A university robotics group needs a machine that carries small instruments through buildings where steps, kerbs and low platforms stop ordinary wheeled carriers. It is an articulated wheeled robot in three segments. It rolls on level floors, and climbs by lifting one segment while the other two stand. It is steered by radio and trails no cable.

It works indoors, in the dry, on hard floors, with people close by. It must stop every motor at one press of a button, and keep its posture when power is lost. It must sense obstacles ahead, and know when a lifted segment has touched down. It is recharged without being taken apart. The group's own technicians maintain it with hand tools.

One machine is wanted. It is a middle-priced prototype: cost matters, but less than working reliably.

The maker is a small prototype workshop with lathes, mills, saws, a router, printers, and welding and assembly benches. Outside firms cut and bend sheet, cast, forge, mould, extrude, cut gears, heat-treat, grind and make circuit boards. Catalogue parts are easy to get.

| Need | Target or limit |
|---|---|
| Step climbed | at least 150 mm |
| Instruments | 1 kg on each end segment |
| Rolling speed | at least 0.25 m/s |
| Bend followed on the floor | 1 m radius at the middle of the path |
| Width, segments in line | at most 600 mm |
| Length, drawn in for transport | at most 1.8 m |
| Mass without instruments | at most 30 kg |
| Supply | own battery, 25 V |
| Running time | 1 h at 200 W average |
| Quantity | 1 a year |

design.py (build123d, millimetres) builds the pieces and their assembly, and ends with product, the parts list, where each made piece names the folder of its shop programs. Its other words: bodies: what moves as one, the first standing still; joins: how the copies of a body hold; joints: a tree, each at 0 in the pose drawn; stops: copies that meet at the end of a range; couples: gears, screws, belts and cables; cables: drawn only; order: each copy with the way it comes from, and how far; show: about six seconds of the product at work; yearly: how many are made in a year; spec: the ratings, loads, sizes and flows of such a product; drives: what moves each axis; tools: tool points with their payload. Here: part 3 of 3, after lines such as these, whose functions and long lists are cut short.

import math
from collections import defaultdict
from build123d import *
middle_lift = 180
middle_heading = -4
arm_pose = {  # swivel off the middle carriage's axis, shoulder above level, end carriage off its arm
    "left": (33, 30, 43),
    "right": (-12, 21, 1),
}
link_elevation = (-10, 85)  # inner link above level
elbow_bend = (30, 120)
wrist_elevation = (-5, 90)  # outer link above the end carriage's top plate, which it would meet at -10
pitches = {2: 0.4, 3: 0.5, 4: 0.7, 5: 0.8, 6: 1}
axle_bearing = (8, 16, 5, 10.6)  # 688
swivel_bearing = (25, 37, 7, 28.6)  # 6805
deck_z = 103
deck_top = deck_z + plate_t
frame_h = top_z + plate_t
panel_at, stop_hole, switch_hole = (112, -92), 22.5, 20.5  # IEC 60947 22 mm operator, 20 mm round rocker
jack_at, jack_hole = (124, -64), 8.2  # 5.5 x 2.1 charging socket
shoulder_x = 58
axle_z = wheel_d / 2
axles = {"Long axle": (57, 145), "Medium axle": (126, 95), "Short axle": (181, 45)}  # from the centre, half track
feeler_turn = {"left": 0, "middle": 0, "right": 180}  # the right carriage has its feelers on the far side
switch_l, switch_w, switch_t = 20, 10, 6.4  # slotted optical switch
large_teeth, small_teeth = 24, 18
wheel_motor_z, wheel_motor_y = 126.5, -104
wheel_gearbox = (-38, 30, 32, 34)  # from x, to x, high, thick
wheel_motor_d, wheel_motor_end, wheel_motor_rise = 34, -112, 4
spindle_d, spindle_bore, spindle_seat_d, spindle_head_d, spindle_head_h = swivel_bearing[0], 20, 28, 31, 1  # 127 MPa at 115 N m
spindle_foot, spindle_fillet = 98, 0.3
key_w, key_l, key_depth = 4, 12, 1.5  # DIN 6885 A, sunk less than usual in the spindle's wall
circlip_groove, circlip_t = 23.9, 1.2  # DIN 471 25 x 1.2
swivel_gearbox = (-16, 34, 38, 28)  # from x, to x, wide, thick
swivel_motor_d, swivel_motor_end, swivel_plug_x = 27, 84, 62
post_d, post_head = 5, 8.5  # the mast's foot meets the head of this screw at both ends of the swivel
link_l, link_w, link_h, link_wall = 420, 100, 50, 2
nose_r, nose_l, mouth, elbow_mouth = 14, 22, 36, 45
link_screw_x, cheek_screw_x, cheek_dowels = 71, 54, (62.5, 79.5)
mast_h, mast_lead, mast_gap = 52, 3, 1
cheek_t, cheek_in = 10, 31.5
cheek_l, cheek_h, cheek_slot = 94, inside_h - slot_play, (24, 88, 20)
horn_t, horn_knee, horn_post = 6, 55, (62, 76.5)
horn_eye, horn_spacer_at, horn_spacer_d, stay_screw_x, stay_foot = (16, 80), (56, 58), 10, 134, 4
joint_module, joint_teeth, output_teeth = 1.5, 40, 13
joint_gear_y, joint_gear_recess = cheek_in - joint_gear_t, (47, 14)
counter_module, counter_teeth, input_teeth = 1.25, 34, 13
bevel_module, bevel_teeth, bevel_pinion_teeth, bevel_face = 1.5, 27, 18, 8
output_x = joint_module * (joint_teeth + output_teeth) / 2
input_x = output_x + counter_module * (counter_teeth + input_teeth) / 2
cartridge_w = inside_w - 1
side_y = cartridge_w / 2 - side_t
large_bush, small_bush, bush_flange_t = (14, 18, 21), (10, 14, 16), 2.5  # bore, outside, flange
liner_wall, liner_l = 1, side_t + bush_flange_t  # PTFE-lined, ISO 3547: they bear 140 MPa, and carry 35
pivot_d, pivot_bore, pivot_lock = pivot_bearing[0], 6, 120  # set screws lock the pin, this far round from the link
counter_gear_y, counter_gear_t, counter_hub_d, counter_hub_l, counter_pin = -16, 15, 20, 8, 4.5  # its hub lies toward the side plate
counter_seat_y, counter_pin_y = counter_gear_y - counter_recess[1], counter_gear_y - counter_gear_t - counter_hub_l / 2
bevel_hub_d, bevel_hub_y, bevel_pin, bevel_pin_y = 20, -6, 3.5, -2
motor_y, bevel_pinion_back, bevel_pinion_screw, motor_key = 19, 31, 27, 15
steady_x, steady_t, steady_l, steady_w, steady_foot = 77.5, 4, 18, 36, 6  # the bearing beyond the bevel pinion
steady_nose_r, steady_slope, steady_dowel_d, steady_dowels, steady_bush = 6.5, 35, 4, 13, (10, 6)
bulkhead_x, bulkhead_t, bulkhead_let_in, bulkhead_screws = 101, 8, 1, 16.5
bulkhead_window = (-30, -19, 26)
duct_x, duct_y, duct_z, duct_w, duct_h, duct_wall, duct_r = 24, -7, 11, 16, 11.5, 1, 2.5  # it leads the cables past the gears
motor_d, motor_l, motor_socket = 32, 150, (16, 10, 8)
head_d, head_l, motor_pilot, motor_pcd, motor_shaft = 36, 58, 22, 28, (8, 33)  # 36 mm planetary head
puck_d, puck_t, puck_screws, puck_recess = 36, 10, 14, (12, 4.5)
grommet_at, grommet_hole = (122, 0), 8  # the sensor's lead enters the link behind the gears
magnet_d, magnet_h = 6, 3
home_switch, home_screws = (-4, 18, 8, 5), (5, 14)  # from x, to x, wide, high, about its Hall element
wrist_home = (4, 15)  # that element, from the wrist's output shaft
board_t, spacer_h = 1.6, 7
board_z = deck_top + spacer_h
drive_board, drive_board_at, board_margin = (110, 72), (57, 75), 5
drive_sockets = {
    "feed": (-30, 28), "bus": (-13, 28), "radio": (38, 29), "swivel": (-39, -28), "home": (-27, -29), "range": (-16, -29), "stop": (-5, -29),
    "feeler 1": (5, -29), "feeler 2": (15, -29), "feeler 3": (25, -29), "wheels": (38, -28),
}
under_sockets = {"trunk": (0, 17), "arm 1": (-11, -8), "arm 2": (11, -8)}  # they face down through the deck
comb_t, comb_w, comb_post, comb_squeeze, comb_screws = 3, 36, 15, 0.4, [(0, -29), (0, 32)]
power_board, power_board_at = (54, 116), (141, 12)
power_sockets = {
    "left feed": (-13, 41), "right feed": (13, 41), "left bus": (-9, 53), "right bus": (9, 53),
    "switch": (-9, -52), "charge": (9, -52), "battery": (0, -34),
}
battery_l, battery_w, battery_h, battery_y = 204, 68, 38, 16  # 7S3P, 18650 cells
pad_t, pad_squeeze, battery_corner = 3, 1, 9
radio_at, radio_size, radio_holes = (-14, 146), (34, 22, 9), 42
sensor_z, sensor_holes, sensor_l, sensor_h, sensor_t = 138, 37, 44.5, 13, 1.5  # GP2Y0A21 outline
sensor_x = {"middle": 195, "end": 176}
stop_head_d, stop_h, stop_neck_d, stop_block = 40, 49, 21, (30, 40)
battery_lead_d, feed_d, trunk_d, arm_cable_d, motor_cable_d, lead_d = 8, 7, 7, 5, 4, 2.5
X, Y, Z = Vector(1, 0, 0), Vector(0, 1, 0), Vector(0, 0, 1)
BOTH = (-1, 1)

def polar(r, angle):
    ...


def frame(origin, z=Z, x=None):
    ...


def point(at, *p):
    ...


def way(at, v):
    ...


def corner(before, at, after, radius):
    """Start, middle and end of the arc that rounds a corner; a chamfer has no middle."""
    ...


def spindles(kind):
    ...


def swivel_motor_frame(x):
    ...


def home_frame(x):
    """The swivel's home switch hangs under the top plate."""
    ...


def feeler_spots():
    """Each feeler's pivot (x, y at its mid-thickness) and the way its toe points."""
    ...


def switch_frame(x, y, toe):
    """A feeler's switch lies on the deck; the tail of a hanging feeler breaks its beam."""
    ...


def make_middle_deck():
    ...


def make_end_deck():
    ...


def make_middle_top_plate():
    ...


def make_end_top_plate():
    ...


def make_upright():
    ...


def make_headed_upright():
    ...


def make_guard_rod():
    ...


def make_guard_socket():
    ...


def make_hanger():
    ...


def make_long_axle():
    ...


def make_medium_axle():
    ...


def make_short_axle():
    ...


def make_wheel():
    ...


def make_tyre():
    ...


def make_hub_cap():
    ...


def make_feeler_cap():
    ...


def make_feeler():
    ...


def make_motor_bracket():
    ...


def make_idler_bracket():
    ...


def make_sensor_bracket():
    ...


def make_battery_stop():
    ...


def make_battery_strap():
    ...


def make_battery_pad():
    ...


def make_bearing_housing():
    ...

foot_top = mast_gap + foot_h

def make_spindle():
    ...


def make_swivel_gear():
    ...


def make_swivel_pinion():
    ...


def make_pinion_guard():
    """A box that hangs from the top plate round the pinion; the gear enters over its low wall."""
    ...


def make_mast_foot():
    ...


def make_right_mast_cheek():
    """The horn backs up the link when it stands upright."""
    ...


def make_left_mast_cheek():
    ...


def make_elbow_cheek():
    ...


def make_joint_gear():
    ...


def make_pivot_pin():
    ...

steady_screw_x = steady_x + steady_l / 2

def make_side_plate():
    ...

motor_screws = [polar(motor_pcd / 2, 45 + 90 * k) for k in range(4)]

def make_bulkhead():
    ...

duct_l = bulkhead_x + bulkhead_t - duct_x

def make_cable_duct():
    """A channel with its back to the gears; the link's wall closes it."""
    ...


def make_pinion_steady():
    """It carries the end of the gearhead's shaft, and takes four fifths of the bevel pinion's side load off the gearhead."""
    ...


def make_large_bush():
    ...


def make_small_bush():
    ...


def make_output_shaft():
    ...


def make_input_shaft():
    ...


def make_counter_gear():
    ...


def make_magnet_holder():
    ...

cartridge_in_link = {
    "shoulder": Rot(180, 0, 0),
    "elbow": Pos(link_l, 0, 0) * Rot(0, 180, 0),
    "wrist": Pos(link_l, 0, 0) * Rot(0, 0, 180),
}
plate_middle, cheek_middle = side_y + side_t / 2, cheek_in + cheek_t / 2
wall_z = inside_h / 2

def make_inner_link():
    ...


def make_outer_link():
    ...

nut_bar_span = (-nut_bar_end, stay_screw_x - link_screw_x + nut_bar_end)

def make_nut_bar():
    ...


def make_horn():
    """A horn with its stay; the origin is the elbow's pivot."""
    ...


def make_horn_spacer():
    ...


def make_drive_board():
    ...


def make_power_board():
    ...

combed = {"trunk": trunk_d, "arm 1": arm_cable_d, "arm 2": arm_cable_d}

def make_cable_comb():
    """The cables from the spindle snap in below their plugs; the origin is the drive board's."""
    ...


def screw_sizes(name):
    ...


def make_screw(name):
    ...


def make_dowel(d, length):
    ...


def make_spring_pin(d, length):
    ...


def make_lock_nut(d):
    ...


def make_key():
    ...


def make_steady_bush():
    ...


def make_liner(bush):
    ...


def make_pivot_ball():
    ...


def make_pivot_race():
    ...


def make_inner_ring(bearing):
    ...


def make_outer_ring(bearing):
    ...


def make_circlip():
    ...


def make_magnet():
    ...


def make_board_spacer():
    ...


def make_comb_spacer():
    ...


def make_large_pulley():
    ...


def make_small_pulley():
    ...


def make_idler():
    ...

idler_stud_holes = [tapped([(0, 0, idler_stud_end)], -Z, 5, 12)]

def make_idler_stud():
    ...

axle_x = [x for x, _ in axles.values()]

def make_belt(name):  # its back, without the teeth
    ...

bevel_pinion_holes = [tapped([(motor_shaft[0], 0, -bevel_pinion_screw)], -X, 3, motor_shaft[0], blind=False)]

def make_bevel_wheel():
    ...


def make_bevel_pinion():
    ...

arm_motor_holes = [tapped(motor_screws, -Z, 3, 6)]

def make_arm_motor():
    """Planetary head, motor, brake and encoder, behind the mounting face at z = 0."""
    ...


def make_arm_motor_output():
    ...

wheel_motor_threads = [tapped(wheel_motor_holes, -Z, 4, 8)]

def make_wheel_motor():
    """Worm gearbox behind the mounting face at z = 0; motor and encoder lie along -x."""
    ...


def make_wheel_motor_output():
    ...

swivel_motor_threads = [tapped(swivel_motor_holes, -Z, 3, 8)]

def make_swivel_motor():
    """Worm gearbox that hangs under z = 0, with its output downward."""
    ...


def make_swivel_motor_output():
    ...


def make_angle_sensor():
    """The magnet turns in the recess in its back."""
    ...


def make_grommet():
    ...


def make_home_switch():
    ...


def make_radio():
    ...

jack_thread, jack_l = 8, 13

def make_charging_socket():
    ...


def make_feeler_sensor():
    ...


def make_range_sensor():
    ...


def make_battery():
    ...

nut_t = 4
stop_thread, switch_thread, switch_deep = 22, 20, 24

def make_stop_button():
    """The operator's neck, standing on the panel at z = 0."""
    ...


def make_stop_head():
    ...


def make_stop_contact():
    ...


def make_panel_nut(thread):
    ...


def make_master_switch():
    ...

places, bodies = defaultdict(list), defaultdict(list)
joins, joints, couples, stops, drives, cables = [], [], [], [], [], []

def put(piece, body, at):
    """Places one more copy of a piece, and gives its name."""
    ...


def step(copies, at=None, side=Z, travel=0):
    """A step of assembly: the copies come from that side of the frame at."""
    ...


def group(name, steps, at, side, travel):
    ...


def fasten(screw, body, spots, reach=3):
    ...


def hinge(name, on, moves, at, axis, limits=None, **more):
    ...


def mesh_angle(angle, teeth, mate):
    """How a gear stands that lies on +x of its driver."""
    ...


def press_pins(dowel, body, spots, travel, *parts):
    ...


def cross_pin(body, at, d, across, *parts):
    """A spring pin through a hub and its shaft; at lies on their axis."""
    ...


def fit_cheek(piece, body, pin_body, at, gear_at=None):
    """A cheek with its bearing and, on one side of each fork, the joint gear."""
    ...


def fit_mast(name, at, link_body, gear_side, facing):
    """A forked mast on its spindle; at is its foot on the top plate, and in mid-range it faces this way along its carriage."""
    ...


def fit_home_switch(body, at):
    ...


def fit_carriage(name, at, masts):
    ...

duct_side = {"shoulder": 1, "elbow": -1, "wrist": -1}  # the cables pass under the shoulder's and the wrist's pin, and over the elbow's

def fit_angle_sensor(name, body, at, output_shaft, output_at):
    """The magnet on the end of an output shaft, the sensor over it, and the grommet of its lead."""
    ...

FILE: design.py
def fit_cartridge(name, at, body, fork):
    """The geared drive of one joint in its link: its steps, and those that pin it to its fork."""
    shaft = lambda x, angle: at * frame((x, 0, 0), Y, X) * Rot(0, 0, angle)
    teeth_way = way(at.inverse() * fork["gear_at"], X)
    output_turn = mesh_angle(math.degrees(math.atan2(-teeth_way.Z, teeth_way.X)), joint_teeth, output_teeth)
    input_turn = mesh_angle(output_turn, counter_teeth, input_teeth)
    motor_turn = 180 / bevel_pinion_teeth - input_turn * bevel_teeth / bevel_pinion_teeth
    slow, fast, rotor = f"{name} output shaft", f"{name} input shaft", f"{name} motor"
    output_at, input_at = shaft(output_x, output_turn), shaft(input_x, input_turn)
    pinion_at = at * frame((input_x, motor_y, 0), -X, -Y) * Rot(0, 0, motor_turn)

    counter_at = output_at * frame((0, 0, counter_gear_y), -Z, X)
    output_shaft, counter = put("Output shaft", slow, output_at), put("Counter gear", slow, counter_at)
    pin = cross_pin(slow, output_at * Pos(0, 0, counter_pin_y), counter_pin, counter_hub_d, output_shaft, counter)
    output_steps = [step(output_shaft), step(counter, at, -Y, 40), pin]
    input_shaft, bevel = put("Input shaft", fast, input_at), put("Bevel wheel", fast, input_at * Pos(0, 0, motor_y))
    pin = cross_pin(fast, input_at * Pos(0, 0, bevel_pin_y), bevel_pin, bevel_hub_d, input_shaft, bevel)
    input_steps = [step(input_shaft), step(bevel, at, Y, 56), pin]
    joint = next(j for j in joints if j["name"] == name)
    sense = round(joint["axis"].dot(way(at, Y))) * (1 if joint["moves"] == body else -1)
    if "wrist" in name:
        # In mid-range this magnet points away from the mast; it passes the home switch once.
        off_middle = -sense * joint_teeth / output_teeth * sum(joint["range"]) / 2
        magnet = put("Index magnet", slow, shaft(output_x, off_middle) * frame((math.hypot(*wrist_home), 0, counter_gear_y - counter_gear_t), -Z))
        joins.append([magnet, counter, "glue"])
        output_steps.append(step(magnet, at, -Y, 6))
        homing, sensing = fit_home_switch(body, at * frame((output_x + wrist_home[0], -side_y, wrist_home[1]), Y, X)), []
    else:
        homing, sensing = [], fit_angle_sensor(name, body, at, output_shaft, output_at)

    face_x = bulkhead_x + bulkhead_t
    motor = [
        put("Arm motor", body, at * frame((face_x, motor_y, 0), -X, Y)),
        put("Arm motor output", rotor, pinion_at * Pos(0, 0, input_x - face_x)),
    ]
    pinion, steady_at = put("Bevel pinion", rotor, pinion_at), at * frame((steady_x, motor_y, 0), X, -Z)
    steady, liner = put("Pinion steady", body, steady_at), put("Steady bush", body, steady_at)
    joins.append([liner, steady, "press"])
    outside = at * frame((steady_screw_x, cartridge_w / 2, 0), Y, Z)
    dowels = press_pins("Dowel 4x12", body, [outside * Pos(side * steady_dowels, 0, -12) for side in BOTH], 8, steady)
    bulkhead = put("Bulkhead", body, at * frame((bulkhead_x, 0, 0), X, Y))
    duct_at = at * frame((duct_x, duct_y, duct_side[name.split()[1]] * duct_z), duct_side[name.split()[1]] * Z, X)
    duct = put("Cable duct", body, duct_at)
    joins.append([duct, bulkhead, "glue"])
    motor_steps = [
        step(bulkhead), step(motor, at, X, 35),
        fasten("Cap screw M3x12", body, [at * frame((bulkhead_x, motor_y + y, z), -X) for y, z in motor_screws]),
        step(pinion, at, -X, 26), fasten("Set screw M3x4", rotor, [pinion_at * frame((motor_shaft[0], 0, -bevel_pinion_screw), X)]),
        *group(f"{name} steady", [step(steady), step(liner, at, -X, 8), dowels], at, -X, 20),
    ]

    plates = {}
    for side in BOTH:
        plate = put("Side plate", body, at * frame((0, side * cartridge_w / 2, 0), -side * Y, X))
        seats = {size: at * frame((x, side * side_y, 0), side * Y) for size, x in (("Large", output_x), ("Small", input_x))}
        bushes = [put(f"{size} bush", body, seat) for size, seat in seats.items()]
        liners = [put(f"{size} liner", body, seat * Pos(0, 0, -bush_flange_t)) for size, seat in seats.items()]
        joins.extend(join for bush, lining in zip(bushes, liners) for join in ([bush, plate, "press"], [lining, bush, "press"]))
        screws = [at * frame((bulkhead_x + bulkhead_t / 2, side * cartridge_w / 2, z * bulkhead_screws), side * Y) for z in BOTH]
        plates[side] = [step(plate), step(bushes, at, -side * Y, 10), step(liners, at, -side * Y, 10)], fasten("Countersunk screw M4x12", body, screws)
    gear_train = [*output_steps, *group(fast, input_steps, at, X, 20)]
    steps = [
        *plates[-1][0], *homing, *group(f"{name} gears", gear_train, at, Y, 12), *group(rotor, motor_steps, at, Y, 100), plates[-1][1],
        *group(f"{name} side plate", plates[1][0], at, Y, 12),
        fasten("Countersunk screw M4x12", body, [outside]), plates[1][1], step(duct, duct_at, Z, 14),
    ]

    pivot = put("Pivot pin", body, at * frame((0, 0, 0), Y))
    joins.extend([ring, pivot, "press"] for ring in fork["rings"])
    x, z = polar(nose_r, pivot_lock if way(at, Z).Z > 0 else -pivot_lock)
    locks = [at * frame((x, side * plate_middle, z), (x, 0, z)) for side in BOTH]
    pinning = [step(pivot, at, Y, link_w + 4), fasten("Set screw M3x8", body, locks)]

    for spinner, spot in ((slow, output_at), (fast, input_at), (rotor, pinion_at)):
        hinge(spinner, body, spinner, spot, Z)
    couples.extend([
        {"follows": slow, "drive": name, "ratio": sense * joint_teeth / output_teeth, "between": [output_shaft, fork["gear"]]},
        {"follows": fast, "drive": slow, "ratio": -counter_teeth / input_teeth, "between": [input_shaft, counter]},
        {"follows": rotor, "drive": fast, "ratio": -bevel_teeth / bevel_pinion_teeth, "between": [pinion, bevel]},
    ])
    # The gearmotor's 12 N m (14 at the bridge's limit), geared 12.07 to 1; teeth and lined bushes pass on 80 per cent.
    drives.append({"joint": name, "by": motor, "rated": 115, "peak": 133, "speed": 10, "brake": True})
    return [*group(f"{name} cartridge", steps, at, -X, 280), *sensing], pinning


def wall_screws(body, at, x, y, side):
    return fasten("Button screw M3x8", body, [at * frame((x, across * y, side * link_h / 2), side * Z) for across in BOTH])


def fit_horns(body, at):
    """A pair of horns, screwed down by their stays; at lies on the elbow's pivot, with x along the link."""
    x, z = horn_spacer_at
    steps = [step(put("Horn spacer", body, at * frame((x, 0, z), Y)))]
    for side in BOTH:
        steps.append(step(put("Horn", body, at * frame((0, side * plate_middle + horn_t / 2, 0), -Y, X)), at, side * Y, 5))
        steps.append(fasten("Button screw M3x12", body, [at * frame((x, side * (plate_middle + horn_t / 2), z), side * Y)]))
    stays = [at * Pos(stay_screw_x, side * plate_middle, link_h / 2 + stay_foot) for side in BOTH]
    return [*group(f"{body} horns", steps, at, Z, 8), fasten("Cap screw M3x12", body, stays)]


def horn_screws(body, at):
    return fasten("Cap screw M3x40", body, [at * Pos(link_screw_x, side * plate_middle, horn_knee) for side in BOTH])


def fit_nut_bars(body, tube, at, x):
    """Two bars under the upper wall, brought in through the link's mouth and glued there."""
    bars = [put("Nut bar", body, at * Pos(x, side * plate_middle, wall_z)) for side in BOTH]
    joins.extend([bar, tube, "glue"] for bar in bars)
    return step(bars, at, -X, x + nut_bar_span[1] + nose_r)


def outer_slope(elevation, drop):
    """How steeply the outer link falls when the wrist is drop below the shoulder."""
    return math.degrees(math.asin(math.sin(math.radians(elevation)) + drop / link_l))


def fit_arm(side, middle):
    """An arm with its end carriage: its masts and frames, and the steps that add it to the middle carriage."""
    swivel, elevation, steer = arm_pose[side]
    slope, end = outer_slope(elevation, middle_lift), -1 if side == "left" else 1
    foot = middle * Pos(end * shoulder_x, 0, frame_h) * Rot(0, 0, swivel + (180 if end < 0 else 0))
    inner = foot * Pos(mast_lead, 0, mast_h) * Rot(0, -elevation, 0)
    outer = inner * Pos(link_l, 0, 0) * Rot(0, elevation + slope, 0)
    end_foot = outer * Pos(link_l, 0, 0) * Rot(0, -slope, 0) * Rot(0, 0, 180) * Pos(-mast_lead, 0, -mast_h)
    carriage = end_foot * Rot(0, 0, steer + (180 if end > 0 else 0)) * Pos(0, 0, -frame_h)
    shoulder, elbow, wrist = (f"{side} {joint}" for joint in cartridge_in_link)
    inner_body, outer_body = f"{side} inner link", f"{side} outer link"

    shoulder_mast = {**fit_mast(shoulder, foot, inner_body, -1, end), "swivel": swivel}
    wrist_mast = {**fit_mast(wrist, end_foot, outer_body, 1, -end), "swivel": steer}
    hinge(shoulder, shoulder_mast["body"], inner_body, inner, -Y, [v - elevation for v in link_elevation])
    hinge(elbow, inner_body, outer_body, outer, Y, [v - elevation - slope for v in elbow_bend])
    hinge(wrist, outer_body, wrist_mast["body"], outer * Pos(link_l, 0, 0), -Y, [v - slope for v in wrist_elevation])

    inner_tube, outer_tube = put("Inner link", inner_body, inner), put("Outer link", outer_body, outer)
    outer_steps, fork = [step(outer_tube), fit_nut_bars(outer_body, outer_tube, outer, link_screw_x)], {"rings": []}
    for hand in BOTH:
        gear_at = outer * frame((0, joint_gear_y, 0), Y, -X) if hand > 0 else None
        cheek, ring, gear, fitting = fit_cheek("Elbow cheek", outer_body, inner_body, outer * frame((0, hand * cheek_in, 0), hand * Y, X), gear_at)
        outer_steps += group(f"{elbow} cheek {1 + (hand > 0)}", fitting, outer, -X, cheek_l)
        fork.update(rings=[*fork["rings"], ring], cheek=cheek, gear=gear, gear_at=gear_at)
    frames = {joint: (outer if joint == "wrist" else inner) * spot for joint, spot in cartridge_in_link.items()}
    shoulder_in, shoulder_pin = fit_cartridge(shoulder, frames["shoulder"], inner_body, shoulder_mast)
    elbow_in, elbow_pin = fit_cartridge(elbow, frames["elbow"], inner_body, fork)
    wrist_in, wrist_pin = fit_cartridge(wrist, frames["wrist"], outer_body, wrist_mast)

    inner_end = inner * Pos(link_l, 0, 0) * Rot(0, 0, 180)
    inner_steps = [
        step(inner_tube), fit_nut_bars(inner_body, inner_tube, inner_end, stay_screw_x), *fit_horns(inner_body, inner_end), *shoulder_in, *elbow_in,
        *[wall_screws(inner_body, inner, link_screw_x, plate_middle, z) for z in BOTH], wall_screws(inner_body, inner_end, link_screw_x, plate_middle, -1),
        horn_screws(inner_body, inner_end),
    ]
    dowels = lambda z: [outer * frame((x, cheek_middle, z * (link_h / 2 - 10)), z * Z) for x in cheek_dowels]
    outer_steps += [
        *[press_pins("Dowel 5x10", outer_body, dowels(z), 12, fork["cheek"]) for z in BOTH],
        *[wall_screws(outer_body, outer, x, cheek_middle, z) for x in (cheek_screw_x, link_screw_x) for z in BOTH],
        *fit_horns(outer_body, outer), horn_screws(outer_body, outer),
        *wrist_in, *[wall_screws(outer_body, frames["wrist"], link_screw_x, plate_middle, z) for z in BOTH],
    ]
    steps = [
        *group(inner_body, inner_steps, inner, X, 60), *shoulder_pin, *group(outer_body, outer_steps, inner, X, 60), *elbow_pin,
        *group(f"{side} carriage", fit_carriage(side, carriage, [wrist_mast]), outer, X, 60), *wrist_pin,
    ]
    return {
        "shoulder mast": shoulder_mast, "wrist mast": wrist_mast, "inner": inner, "outer": outer, "carriage": carriage,
        "bend": elevation + slope, "steps": steps, **frames,
    }


sensor_ends = {"left": (-1,), "middle": BOTH, "right": (1,)}
middle_at = Pos(0, 0, middle_lift) * Rot(0, 0, middle_heading)
bodies["middle carriage"] = []
arms = {side: fit_arm(side, middle_at) for side in arm_pose}
order = fit_carriage("middle", middle_at, [arm["shoulder mast"] for arm in arms.values()])
order += [s for arm in arms.values() for s in arm["steps"]]


# ---------------------------------------------------------------- cables
# They are drawn in before the housings of their plugs are pushed on; plugs are left undrawn
plug_z = board_z + board_t
low_z, high_z, over_z = 148, 161, 167  # leads cross a bay at these heights
# The cables of an arm leave their spindle at its lower end, on its axis, and twist with it. Their places in its bore, and in a duct:
spindle_lanes = {"trunk": (0, -1.5), "arm 1": (-2.8, 6), "arm 2": (2.8, 6)}
duct_lanes = {"trunk": (3.8, 17), "arm 1": (11, 14.7), "arm 2": (11, 20.3)}
bend_ratio = 3.3


def on(body, at, *corners):
    return [(body, point(at, p)) for p in corners]


def cable(d, *legs, finish="black rubber"):
    """A cable through these corners, each rounded to a little over three diameters."""
    corners = [spot for leg in legs for spot in leg]
    points = [p for _, p in corners]
    through = [[corners[0][0], points[0], (points[1] - points[0]).normalized()]]
    for (body, at), before, after in zip(corners[1:], points, points[2:]):
        ways = (at - before).normalized(), (after - at).normalized()
        if ways[0].get_angle(ways[1]) < 8:
            through.append([body, at, (ways[0] + ways[1]).normalized()])
        else:
            start, _, end = corner(before, at, after, bend_ratio * d)
            through += [[body, start, ways[0]], [body, end, ways[1]]]
    through.append([corners[-1][0], points[-1], (points[-1] - points[-2]).normalized()])
    cables.append({"d": d, "finish": finish, "through": through})


def socket(name, at, middle, spot, top):
    """Up from a socket on a board, as far as the first bend."""
    x, y = middle[0] + spot[0], middle[1] + spot[1]
    return on(f"{name} carriage", at, (x, y, plug_z), (x, y, top))


def up_the_spindle(name, at, x, mast, key, mirrored=False):
    """From a socket under a drive board: down through the comb, round in a loop, up the spindle and out at its head."""
    board_x, lane = math.copysign(drive_board_at[0], x or -1), spindle_lanes[key]
    plug, loop_z = Vector(board_x, drive_board_at[1]) + Vector(under_sockets[key]), deck_z - comb_post - comb_t - bend_ratio * combed[key]
    lower = math.degrees(math.atan2(x - board_x, drive_board_at[1]))
    heading = way(at.inverse() * mast["at"], -X if mirrored else X)
    twist = (math.degrees(math.atan2(heading.Y, heading.X)) - lower + 180) % 360 - 180
    lane_at = lambda z, share: point(Pos(x, 0, z) * Rot(0, 0, lower + share * twist), lane)
    below = on(f"{name} carriage", at, plug + Z * board_z, plug + Z * loop_z, lane_at(loop_z, 0), lane_at(spindle_foot, 0))
    within = [lane_at(spindle_foot + (frame_h - spindle_foot) * k / 4, k / 4) for k in range(1, 5)]
    return below + on(mast["body"], at, *within, lane_at(frame_h + foot_top + 7 - 0.4 * lane[0], 1))


def wire_carriage(name, at):
    body, middle = f"{name} carriage", name == "middle"
    here = lambda *corners: on(body, at, *corners)
    plug = lambda key, end=-1, top=high_z: socket(name, at, (end * drive_board_at[0], drive_board_at[1]), drive_sockets[key], top)
    # Leads from the near side cross the bay between the swivels, or beside the only one.
    crossing = lambda k: here((4 * k - 12, 24, high_z), (4 * k - 12, -44, high_z)) if middle else here((4 * k - 54, -30, high_z))
    motor_y_at, motor_top = wheel_motor_y + wheel_gearbox[3] / 2, wheel_motor_z + wheel_motor_rise + wheel_motor_d / 2
    to_motor = here((0 if middle else -26, -44, over_z), (wheel_motor_end + 6, motor_y_at, over_z), (wheel_motor_end + 6, motor_y_at, motor_top))
    cable(motor_cable_d, plug("wheels", top=over_z if middle else high_z - 4), to_motor)
    for k, spot in enumerate(feeler_spots()):
        x, y, z = point(switch_frame(*spot), switch_w - 1, 0, 0) + Z * switch_t / 2
        round_upright = [(12, -142, high_z)] if abs(x) < axle_x[1] else [(math.copysign(130, x), -52, high_z)]
        to_switch = on(body, at * Rot(0, 0, feeler_turn[name]), *round_upright, (x, y, high_z), (x, y, z))
        cable(lead_d, plug(f"feeler {k + 1}"), [] if feeler_turn[name] else crossing(k), to_switch, finish="green plastic")
    for x in spindles("middle" if middle else "end"):
        end = 1 if x > 0 else -1
        sx, _, sz = point(swivel_motor_frame(x), swivel_plug_x, 0, -swivel_gearbox[3] / 2)
        cable(motor_cable_d, plug("swivel", end, over_z), here((sx, swivel_gearbox[2] / 2 + 16, sz), (sx, swivel_gearbox[2] / 2 - 1, sz)))
        hx, hy, hz = point(home_frame(x), 0, 0, home_switch[3])
        cable(lead_d, plug("home", end, low_z + 5), here((hx, hy, low_z + 5), (hx, hy, hz)), finish="green plastic")
    for end in sensor_ends[name]:
        x, z = end * (sensor_x["middle" if middle else "end"] + 4), high_z - 4
        past = here((end * 140, 42, z), (end * 160, 26, z), (x, 10, z), (x, 10, sensor_z + sensor_h / 2))
        cable(lead_d, plug("range", end if middle else -1, z), here((-45, 66, z)) * (name == "right"), past, finish="green plastic")
    if name == "right":
        contact = panel_at[0] - stop_block[0] / 2
        cable(lead_d, plug("stop"), crossing(0), here((40, panel_at[1], 154), (contact, panel_at[1], 154)), finish="red plastic")
    if middle:
        power = lambda key, top: socket(name, at, power_board_at, power_sockets[key], top)
        x, y = (a + b for a, b in zip(power_board_at, power_sockets["battery"]))
        low = deck_z - pad_t + pad_squeeze - battery_h / 2
        cable(battery_lead_d, here((battery_w / 2, y + battery_lead_d, low), (x, y, low), (x, y, board_z)), finish="red plastic")
        cable(motor_cable_d, power("switch", 142), here((*panel_at, 142), (*panel_at, frame_h - switch_deep)), finish="red plastic")
        cable(motor_cable_d, power("charge", low_z + 3), here((*jack_at, low_z + 3), (*jack_at, frame_h - jack_l)), finish="red plastic")
        for side, end in (("left", -1), ("right", 1)):
            cable(feed_d, power(f"{side} feed", over_z), plug("feed", end, over_z)[::-1], finish="red plastic")
            cable(arm_cable_d, power(f"{side} bus", low_z), plug("bus", end, low_z)[::-1])
        cable(lead_d, plug("radio", top=138), here((*radio_at, 138), (*radio_at, deck_top + radio_size[2])), finish="green plastic")


def wire_arm(side, arm):
    x = shoulder_x * (-1 if side == "left" else 1)
    inner, outer = (lambda *corners, link=link: on(f"{side} {link} link", arm[link], *corners) for link in ("inner", "outer"))
    from_far_end = lambda *corners: [(link_l - x, y, z) for x, y, z in corners]
    shoulder = lambda key: up_the_spindle("middle", middle_at, x, arm["shoulder mast"], key)
    wrist = lambda key: up_the_spindle(side, arm["carriage"], 0, arm["wrist mast"], key, mirrored=True)
    under_pin = lambda y, z: [(8, y - 1, -z), (duct_x, y, -z), (duct_x + duct_l, y, -z)]
    motor_back = duct_x + duct_l + motor_l + motor_socket[2]
    (y, z), (side_lane, upper), (_, lower) = duct_lanes.values()

    # The trunk changes sides beside the shoulder's gearhead, and again beside the wrist's; its bow gives what the elbow and the wrist take.
    top, rise = wall_z - trunk_d / 2 - 0.2, duct_x + duct_l + 20
    over = top * math.tan(math.radians(arm["bend"] / 2))
    bow = [(96, -y, top), (140, 40, top - 8), (178, 40, top - 8), (222, y, z)]
    cable(
        trunk_d, shoulder("trunk"), inner(*under_pin(y, z)[:2], (rise, y, -z), (rise + 26, y, top), (200, y, top), (240, -y, top), (link_l + over, -y, top)),
        outer(*bow, *from_far_end((rise + 26, y, z), (rise, y, -z), *under_pin(y, z)[1::-1])), wrist("trunk")[::-1],
    )
    # Two of the motors' cables turn round behind their motor; the elbow's runs straight into its socket.
    round_the_back = [(motor_back + 34, side_lane, -lower), (motor_back + 34, -motor_y, 0), (motor_back, -motor_y, 0)]
    cable(arm_cable_d, shoulder("arm 2"), inner(*under_pin(side_lane, lower), *round_the_back))
    cable(arm_cable_d, wrist("arm 1"), outer(*from_far_end(*under_pin(side_lane, lower), *round_the_back)))
    to_elbow = [(rise - 8, side_lane, -upper), (rise + 8, motor_y, 0), (link_l - motor_back, motor_y, 0)]
    cable(arm_cable_d, shoulder("arm 1"), inner(*under_pin(side_lane, upper), *to_elbow))
    # An angle sensor's or a home switch's lead joins the plug of the nearest motor, and goes on in that cable.
    outside, plug_y = -link_w / 2 - puck_t / 2, motor_y + 6
    to_grommet = [(output_x + puck_d / 2, outside, 0), (grommet_at[0] - 22, outside, 0), (grommet_at[0], outside - 6, 0)]
    for joint in ("shoulder", "elbow"):
        to_plug = (grommet_at[0], -plug_y, 0), (link_l - motor_back, -plug_y, 0)
        cable(lead_d, on(f"{side} inner link", arm[joint], *to_grommet, *to_plug), finish="light grey plastic")
    switch_y, window_y = home_switch[3] / 2 - side_y, sum(bulkhead_window[:2]) / 2
    from_switch = [(output_x + wrist_home[0] + home_switch[1], switch_y, wrist_home[1]), (78, switch_y, wrist_home[1]), (94, window_y, 3)]
    to_plug = (motor_back + 12, window_y, 3), (motor_back + 12, motor_y - 6, 3), (motor_back, motor_y - 6, 3)
    cable(lead_d, on(f"{side} outer link", arm["wrist"], *from_switch, *to_plug), finish="green plastic")


wire_carriage("middle", middle_at)
for side, arm in arms.items():
    wire_carriage(side, arm["carriage"])
    wire_arm(side, arm)


# ---------------------------------------------------------------- at work
strides = {  # slope of the outer link, steering angle, nose lifted
    "left": [(62, -45, 0), (36, -45, 0), (40, 45, 0), (70, 45, 0), (50, -20, 0)],
    "right": [(36, 0, 0), (70, 0, 0), (62, 0, 9), (32, 0, 9), (52, -25, 0)],
}
stride_steps, stride_seconds = 8, 1.3


def stance(slope, nose):
    """Elevation of the inner link and reach of the arm, for an end carriage that stands on its inner axle."""
    back, up = axle_x[2] - mast_lead, frame_h + mast_h - axle_z
    pivot = Vector(back, up).rotate(Axis.Z, nose)
    elevation = outer_slope(slope, pivot.Y - up - middle_lift)
    return elevation, polar(link_l, elevation)[0] + polar(link_l, slope)[0] + 2 * mast_lead + back - pivot.X

def arm_moves(side):
    """Joint values for each step of an arm's strides. The end carriage rolls where it points, and the shoulder swivels after it."""
    _, elevation_0, steer_0 = arm_pose[side]
    start = outer_slope(elevation_0, middle_lift), steer_0, 0
    reach, swivel, rolled = stance(start[0], 0)[1], 0, 0
    for before, after in zip([start, *strides[side]], strides[side]):
        for k in range(1, stride_steps + 1):
            slope, steer, nose = (a + (b - a) * k / stride_steps for a, b in zip(before, after))
            elevation, out = stance(slope, nose)
            swivel += math.degrees(math.tan(math.radians(steer)) * math.log(out / reach))
            rolled += (out - reach) / polar(1, steer)[0] * (1 if side == "right" else -1)
            reach, rise, fall = out, elevation - elevation_0, slope - start[0]
            turns = {
                "shoulder swivel": swivel, "shoulder": rise, "elbow": rise + fall, "wrist": fall + nose, "wrist swivel": steer - steer_0,
                "axle 4": math.degrees(rolled / axle_z), "feeler 1.turn": -1.7 * nose, "feeler 2.turn": -1.7 * nose, "feeler 3.turn": nose,
            }
            yield {f"{side} {joint}": round(angle, 2) for joint, angle in turns.items()}


show = [
    {"move": {**left, **right, "middle axle 4": right["right axle 4"]}, "seconds": stride_seconds / stride_steps, "steady": True}
    for left, right in zip(arm_moves("left"), arm_moves("right"))
]


def copies(name, piece):
    return [at * piece for at in places[name]]


def screws(name):
    return copies(name, make_screw(name))


if __name__ == "__main__":
    assembly = Compound(children=[
        *copies("Middle deck", make_middle_deck()),  # Middle deck
        *copies("End deck", make_end_deck()),  # End deck
        *copies("Middle top plate", make_middle_top_plate()),  # Middle top plate
        *copies("End top plate", make_end_top_plate()),  # End top plate
        *copies("Upright", make_upright()),  # Upright
        *copies("Headed upright", make_headed_upright()),  # Headed upright
        *copies("Guard rod", make_guard_rod()),  # Guard rod
        *copies("Guard socket", make_guard_socket()),  # Guard socket
        *copies("Hanger", make_hanger()),  # Hanger
        *copies("Long axle", make_long_axle()),  # Long axle
        *copies("Medium axle", make_medium_axle()),  # Medium axle
        *copies("Short axle", make_short_axle()),  # Short axle
        *copies("Wheel", make_wheel()),  # Wheel
        *copies("Tyre", make_tyre()),  # Tyre
        *copies("Hub cap", make_hub_cap()),  # Hub cap
        *copies("Feeler cap", make_feeler_cap()),  # Feeler cap
        *copies("Feeler", make_feeler()),  # Feeler
        *copies("Motor bracket", make_motor_bracket()),  # Motor bracket
        *copies("Idler bracket", make_idler_bracket()),  # Idler bracket
        *copies("Sensor bracket", make_sensor_bracket()),  # Sensor bracket
        *copies("Battery strap", make_battery_strap()),  # Battery strap
        *copies("Battery stop", make_battery_stop()),  # Battery stop
        *copies("Battery pad", make_battery_pad()),  # Battery pad
        *copies("Bearing housing", make_bearing_housing()),  # Bearing housing
        *copies("Spindle", make_spindle()),  # Spindle
        *copies("Swivel gear", make_swivel_gear()),  # Swivel gear
        *copies("Swivel pinion", make_swivel_pinion()),  # Swivel pinion
        *copies("Pinion guard", make_pinion_guard()),  # Pinion guard
        *copies("Mast foot", make_mast_foot()),  # Mast foot
        *copies("Right mast cheek", make_right_mast_cheek()),  # Right mast cheek
        *copies("Left mast cheek", make_left_mast_cheek()),  # Left mast cheek
        *copies("Elbow cheek", make_elbow_cheek()),  # Elbow cheek
        *copies("Joint gear", make_joint_gear()),  # Joint gear
        *copies("Pivot pin", make_pivot_pin()),  # Pivot pin
        *copies("Side plate", make_side_plate()),  # Side plate
        *copies("Bulkhead", make_bulkhead()),  # Bulkhead
        *copies("Pinion steady", make_pinion_steady()),  # Pinion steady
        *copies("Large bush", make_large_bush()),  # Large bush
        *copies("Small bush", make_small_bush()),  # Small bush
        *copies("Output shaft", make_output_shaft()),  # Output shaft
        *copies("Input shaft", make_input_shaft()),  # Input shaft
        *copies("Counter gear", make_counter_gear()),  # Counter gear
        *copies("Magnet holder", make_magnet_holder()),  # Magnet holder
        *copies("Cable duct", make_cable_duct()),  # Cable duct
        *copies("Inner link", make_inner_link()),  # Inner link
        *copies("Outer link", make_outer_link()),  # Outer link
        *copies("Nut bar", make_nut_bar()),  # Nut bar
        *copies("Horn", make_horn()),  # Horn
        *copies("Horn spacer", make_horn_spacer()),  # Horn spacer
        *copies("Drive board", make_drive_board()),  # Drive board
        *copies("Power board", make_power_board()),  # Power board
        *copies("Cable comb", make_cable_comb()),  # Cable comb
        *copies("Lock nut", make_lock_nut(3)),  # Lock nut
        *copies("Post nut", make_lock_nut(post_d)),  # Post nut
        *copies("Key", make_key()),  # Key
        *copies("Steady bush", make_steady_bush()),  # Steady bush
        *copies("Large liner", make_liner(large_bush)),  # Large liner
        *copies("Small liner", make_liner(small_bush)),  # Small liner
        *copies("Circlip", make_circlip()),  # Circlip
        *copies("Magnet", make_magnet()),  # Magnet
        *copies("Index magnet", make_magnet()),  # Index magnet
        *copies("Grommet", make_grommet()),  # Grommet
        *copies("Board spacer", make_board_spacer()),  # Board spacer
        *copies("Comb spacer", make_comb_spacer()),  # Comb spacer
        *copies("Large pulley", make_large_pulley()),  # Large pulley
        *copies("Small pulley", make_small_pulley()),  # Small pulley
        *copies("Idler", make_idler()),  # Idler
        *copies("Idler stud", make_idler_stud()),  # Idler stud
        *copies("Bevel wheel", make_bevel_wheel()),  # Bevel wheel
        *copies("Bevel pinion", make_bevel_pinion()),  # Bevel pinion
        *copies("Arm motor", make_arm_motor()),  # Arm motor
        *copies("Arm motor output", make_arm_motor_output()),  # Arm motor output
        *copies("Wheel motor", make_wheel_motor()),  # Wheel motor
        *copies("Wheel motor output", make_wheel_motor_output()),  # Wheel motor output
        *copies("Swivel motor", make_swivel_motor()),  # Swivel motor
        *copies("Swivel motor output", make_swivel_motor_output()),  # Swivel motor output
        *copies("Angle sensor", make_angle_sensor()),  # Angle sensor
        *copies("Elbow angle sensor", make_angle_sensor()),  # Elbow angle sensor
        *copies("Home switch", make_home_switch()),  # Home switch
        *copies("Feeler sensor", make_feeler_sensor()),  # Feeler sensor
        *copies("Range sensor", make_range_sensor()),  # Range sensor
        *copies("Battery", make_battery()),  # Battery
        *copies("Stop button", make_stop_button()),  # Stop button
        *copies("Stop head", make_stop_head()),  # Stop head
        *copies("Stop contact", make_stop_contact()),  # Stop contact
        *copies("Master switch", make_master_switch()),  # Master switch
        *copies("Charging socket", make_charging_socket()),  # Charging socket
        *copies("Radio", make_radio()),  # Radio
        *copies("Motor belt", make_belt("Motor belt")),  # Motor belt
        *copies("Side belt", make_belt("Side belt")),  # Side belt
        *copies("End belt", make_belt("End belt")),  # End belt
        *copies("Stop nut", make_panel_nut(stop_thread)),  # Stop nut
        *copies("Switch nut", make_panel_nut(switch_thread)),  # Switch nut
        *copies("Socket nut", make_panel_nut(jack_thread)),  # Socket nut
        *copies("GE12 inner ring", make_pivot_ball()),  # GE12 inner ring
        *copies("GE12 outer ring", make_pivot_race()),  # GE12 outer ring
        *copies("6805 inner ring", make_inner_ring(swivel_bearing)),  # 6805 inner ring
        *copies("6805 outer ring", make_outer_ring(swivel_bearing)),  # 6805 outer ring
        *copies("688 inner ring", make_inner_ring(axle_bearing)),  # 688 inner ring
        *copies("688 outer ring", make_outer_ring(axle_bearing)),  # 688 outer ring
        *copies("Dowel 4x12", make_dowel(4, 12)),  # Dowel 4x12
        *copies("Dowel 5x10", make_dowel(5, 10)),  # Dowel 5x10
        *copies("Dowel 5x18", make_dowel(5, 18)),  # Dowel 5x18
        *copies("Dowel 5x20", make_dowel(5, 20)),  # Dowel 5x20
        *copies("Spring pin 2.5x20", make_spring_pin(2.5, 20)),  # Spring pin 2.5x20
        *copies("Spring pin 3.5x20", make_spring_pin(3.5, 20)),  # Spring pin 3.5x20
        *copies("Spring pin 3x14", make_spring_pin(3, 14)),  # Spring pin 3x14
        *copies("Spring pin 4.5x20", make_spring_pin(4.5, 20)),  # Spring pin 4.5x20
        *screws("Button screw M3x10"),  # Button screw M3x10
        *screws("Button screw M3x12"),  # Button screw M3x12
        *screws("Button screw M3x6"),  # Button screw M3x6
        *screws("Button screw M3x8"),  # Button screw M3x8
        *screws("Button screw M4x12"),  # Button screw M4x12
        *screws("Cap screw M2x10"),  # Cap screw M2x10
        *screws("Cap screw M3x12"),  # Cap screw M3x12
        *screws("Cap screw M3x25"),  # Cap screw M3x25
        *screws("Cap screw M3x40"),  # Cap screw M3x40
        *screws("Cap screw M4x16"),  # Cap screw M4x16
        *screws("Cap screw M5x12"),  # Cap screw M5x12
        *screws("Cap screw M5x16"),  # Cap screw M5x16
        *screws("Countersunk screw M3x10"),  # Countersunk screw M3x10
        *screws("Countersunk screw M3x12"),  # Countersunk screw M3x12
        *screws("Countersunk screw M4x12"),  # Countersunk screw M4x12
        *screws("Countersunk screw M6x20"),  # Countersunk screw M6x20
        *screws("Set screw M3x4"),  # Set screw M3x4
        *screws("Set screw M3x8"),  # Set screw M3x8
        *screws("Set screw M4x6"),  # Set screw M4x6
        *screws("Set screw M5x6"),  # Set screw M5x6
    ])


def made(name, material, finish="aluminium", **more):
    return name, {"folder": name.lower().replace(" ", "_"), "material": material, "finish": finish, **more}


def bought(name, sold_as, finish, material, grams=None, tapped_holes=(), **more):
    threads = [
        {"male": False, "d": hole["tap"], "pitch": pitches[hole["tap"]], "from": p, "to": p + hole["along"] * hole["tap_depth"]}
        for hole in tapped_holes for p in hole["points"]
    ]
    extras = {key: value for key, value in (("grams", grams), ("threads", threads)) if value}
    return name, {"bought": sold_as, "finish": finish, "material": material, **extras, **more}


def panel_thread(male, d, start, end):
    return [{"male": male, "d": d, "pitch": 1, "from": [0, 0, start], "to": [0, 0, end]}]


alloy, strong_alloy, sheet_alloy = "aluminium 6061-T6", "aluminium 7075-T6", "aluminium 5052-H32"
shaft_steel, gear_steel = "alloy steel 42CrMo4", "case-hardening steel 16MnCr5"
arm_gearmotor = "geared DC motor 24 V 60 W, 36 mm planetary head 246:1, 12 N m, long keyed shaft, with encoder and spring-applied brake"
wheel_gearmotor = "self-locking worm-geared DC motor 24 V 40 W, 50:1, 57 rpm, 2.5 N m, with encoder"
swivel_gearmotor = "self-locking worm-geared DC motor 24 V 30 W, 14 rpm, 8 N m, with encoder"
idler_unit = f"5MGT idler pulley, {large_teeth} teeth, with ball bearings on an M5 stud"
angle_sensor = f"magnetic absolute angle sensor 5 V, {puck_d} mm, with side lead"
stop_unit = "emergency stop button 22 mm, 40 mm mushroom head, normally closed contact 24 V 6 A"
switch_unit = "round rocker switch 20 mm, 24 V 10 A, with nut"
socket_unit = "panel socket 5.5 x 2.1, 30 V 5 A, with nut"
pivot_unit = "spherical plain bearing GE12C, PTFE-lined"
lined_bush = "PTFE-lined wrapped bush {} x {} x {}"

pieces = dict([
    *[made(name, alloy) for name in (
        "Middle top plate", "End top plate", "Upright", "Headed upright", "Hanger", "Wheel", "Motor bracket", "Idler bracket",
        "Bearing housing", "Bulkhead", "Inner link", "Outer link", "Nut bar", "Horn", "Horn spacer",
    )],
    *[made(name, strong_alloy) for name in (
        "Middle deck", "End deck", "Guard socket", "Feeler",
        "Mast foot", "Right mast cheek", "Left mast cheek", "Elbow cheek", "Side plate", "Pinion steady",
    )],
    *[made(name, sheet_alloy) for name in ("Sensor bracket", "Battery strap", "Battery stop")],
    *[made(name, shaft_steel, "steel") for name in ("Pivot pin", "Spindle", "Swivel gear", "Swivel pinion", *axles, "Guard rod")],
    *[made(name, gear_steel, "steel") for name in ("Joint gear", "Output shaft", "Input shaft", "Counter gear")],
    *[made(name, "brass C360", "brass") for name in ("Hub cap", "Feeler cap", "Magnet holder")],
    *[made(name, "phosphor bronze", "bronze") for name in ("Large bush", "Small bush")],
    made("Tyre", "rubber NBR", "#4a4542 rubber"),
    made("Battery pad", "foam", "black rubber"),
    made("Cable duct", "PVC", "light grey plastic"),
    made("Cable comb", "acetal (POM)", "black plastic"),
    made("Pinion guard", "ABS", "black plastic"),
    *[made(name, "FR4", "green plastic") for name in ("Drive board", "Power board")],
    bought("Arm motor", arm_gearmotor, "black paint", "steel", 600, arm_motor_holes),
    bought("Arm motor output", arm_gearmotor, "steel", "steel", 29),
    bought("Wheel motor", wheel_gearmotor, "black paint", "steel", 430, wheel_motor_threads),
    bought("Wheel motor output", wheel_gearmotor, "steel", "steel", 16),
    bought("Swivel motor", swivel_gearmotor, "#26352c paint", "steel", 380, swivel_motor_threads),
    bought("Swivel motor output", swivel_gearmotor, "steel", "steel", 12),
    bought("Bevel wheel", f"case-hardened steel bevel gear, module {bevel_module}, {bevel_teeth} teeth", "steel", "steel"),
    bought("Bevel pinion", f"case-hardened steel bevel gear, module {bevel_module}, {bevel_pinion_teeth} teeth", "steel", "steel", None, bevel_pinion_holes),
    bought("Large pulley", f"5MGT timing pulley, {large_teeth} teeth, 8 mm bore, with pin hole", "aluminium", "aluminium"),
    bought("Small pulley", f"5MGT timing pulley, {small_teeth} teeth, 8 mm bore, with pin hole", "aluminium", "aluminium"),
    bought("Idler", idler_unit, "aluminium", "aluminium"),
    bought("Idler stud", idler_unit, "steel", "steel", None, idler_stud_holes),
    bought("Motor belt", "timing belt 425-5MGT-9", "black rubber", "rubber", 16),
    bought("Side belt", "timing belt 325-5MGT-9", "black rubber", "rubber", 12),
    bought("End belt", "timing belt 200-5MGT-9", "black rubber", "rubber", 7),
    bought("Angle sensor", angle_sensor, "#8a4a2a plastic", "PA6", 10),
    bought("Elbow angle sensor", angle_sensor, "light grey plastic", "PA6", 10),
    bought("Home switch", "Hall-effect switch 5 V, flange mount, with lead", "black plastic", "PA6", 2),
    bought("Radio", "serial radio modem 2.4 GHz, 5 V 0.1 A, with aerial", "black plastic", "ABS", 15),
    bought("Feeler sensor", "slotted optical sensor 5 V, 5 mm gap", "black plastic", "PA6", 2),
    bought("Range sensor", "infrared range sensor GP2Y0A21, 5 V", "light grey plastic", "ABS", 4),
    bought("Battery", "lithium-ion battery pack 7S3P, 25.2 V 9 Ah 45 A, with protection board and thermistor", "black plastic", "PVC", 1100),
    bought("Stop button", stop_unit, "chrome", "zinc", 45, threads=panel_thread(True, stop_thread, 0, -16)),
    bought("Stop head", stop_unit, "#d02818 plastic", "PA6", 10),
    bought("Stop nut", stop_unit, "#d02818 plastic", "PA6", 2, threads=panel_thread(False, stop_thread, 0, nut_t)),
    bought("Stop contact", stop_unit, "black plastic", "PA6", 18),
    bought("Master switch", switch_unit, "black plastic", "PA6", 9, threads=panel_thread(True, switch_thread, 0, -14)),
    bought("Switch nut", switch_unit, "black plastic", "PA6", 1, threads=panel_thread(False, switch_thread, 0, nut_t)),
    bought("Charging socket", socket_unit, "chrome", "brass", 4, threads=panel_thread(True, jack_thread, 0, -8)),
    bought("Socket nut", socket_unit, "chrome", "brass", 1, threads=panel_thread(False, jack_thread, 0, nut_t)),
    bought("Grommet", f"rubber grommet for an {grommet_hole} mm hole in a {link_wall} mm wall", "black rubber", "rubber"),
    bought("Circlip", f"circlip DIN 471 {spindle_d} x {circlip_t}", "blackened steel", "spring steel", flexible=True),
    bought("Key", f"parallel key DIN 6885 A {key_w} x {key_w} x {key_l}", "steel", "steel"),
    bought("Steady bush", lined_bush.format(motor_shaft[0], *steady_bush), "bronze", "steel"),
    bought("Large liner", lined_bush.format(large_bush[0] - 2 * liner_wall, large_bush[0], round(liner_l)), "bronze", "steel"),
    bought("Small liner", lined_bush.format(small_bush[0] - 2 * liner_wall, small_bush[0], round(liner_l)), "bronze", "steel"),
    bought("GE12 inner ring", pivot_unit, "steel", "steel"),
    bought("GE12 outer ring", pivot_unit, "steel", "steel"),
    bought("Board spacer", f"nylon spacer 3.2 x 6 x {spacer_h}", "white plastic", "PA6"),
    bought("Comb spacer", f"nylon spacer 3.2 x 6 x {comb_post}", "white plastic", "PA6"),
    ("Magnet", {"bought": f"MAGNET {magnet_d}x{magnet_h}"}),  # magnetised across its diameter
    ("Index magnet", {"bought": f"MAGNET {magnet_d}x{magnet_h}"}),
    ("Lock nut", {"bought": "ISO10511 M3"}),
    ("Post nut", {"bought": f"ISO10511 M{post_d}"}),
    *[(f"{code} {ring} ring", {"bought": f"BEARING {code}"}) for code in (688, 6805) for ring in ("inner", "outer")],
    *[bought(name, f"hardened dowel pin ISO 8734 {name.split()[-1]}", "steel", "steel") for name in places if name.startswith("Dowel")],
    *[bought(name, f"spring pin ISO 8752 {name.split()[-1]}", "blackened steel", "spring steel") for name in places if name.startswith("Spring pin")],
    # Every screw without a lock nut is fitted with medium thread locker.
    *[(name, {"bought": "{} M{}x{}".format(*screw_sizes(name))}) for name in places if " screw M" in name],
])

product = {
    "name": "Three-carriage stepping robot",
    "yearly": 1,
    "pieces": pieces,
    "bodies": bodies,
    "joins": joins,
    "joints": joints,
    "stops": stops,
    "couples": couples,
    "drives": drives,
    "tools": [{"on": f"End top plate-{k + 1}", "at": point(arm["carriage"], 0, 0, frame_h), "payload_kg": 1} for k, arm in enumerate(arms.values())],
    # Rails: battery 25 V, 45 A, on the power board; the socket for a 29.4 V, 2 A charger reaches it through a diode and a 3 A fuse.
    #   Left and right motor rail 25 V, 15.1 and 12.8 A rated, 20.1 and 16.5 A peak: each has a 20 A fuse and a 30 A relay, which closes
    #     on capacitors already filled; the drive boards read the rail, and so see a welded contact.
    #   Logic rail 25 V, 3 A fuse, through the master switch: each drive board makes 5 V, 1 A of it for its controller, encoders and sensors.
    #   Stop rail 25 V, 1.7 A: from the logic rail through the stop button; it feeds the relays' coils and the six brakes, and wakes the bridges.
    # Power board to each middle drive board: a 7 mm feed (2 x 2.5 mm2, XT60) and a 5 mm bus cable (CAN, logic and stop rails).
    # Trunks, from each middle board through its arm to the end board: 7 mm (4 x 0.75 mm2 for the motor rail, and the bus) behind a 10 A fuse;
    #   6.4 A rated and 8.7 A peak, shared by two contacts each way.
    # Every motor has a DRV8874 bridge, which limits and reports its current.
    # Arm motors (2.3 A rated, 2.7 A peak) with brake (0.25 A), encoder and angle sensor or home switch: 5 mm cables, and a brake output each;
    #   the elbow on socket "arm 1" and the shoulder on "arm 2" of their middle board, the wrist on "arm 1" of its end board.
    # Wheel motors (2.3 A, 3.6 A peak) and swivel motors (1.8 A, 2.4 A peak) with encoders: 4 mm cables to "wheels" and "swivel".
    # Feeler sensors, range sensors, the swivels' home switches and the stop button: 2.5 mm leads to "feeler 1" to "feeler 3", "range", "home" and "stop".
    # The radio, by which the robot is started and steered: a 2.5 mm lead to "radio" on the left middle board.
    # The four drive boards are alike, so each has sockets to spare.
    "cables": cables,
    "order": order,
    "show": show,
    "spec": {"grams": 30000, "volts": 25, "watts": 200, "run_hours": 1},
}
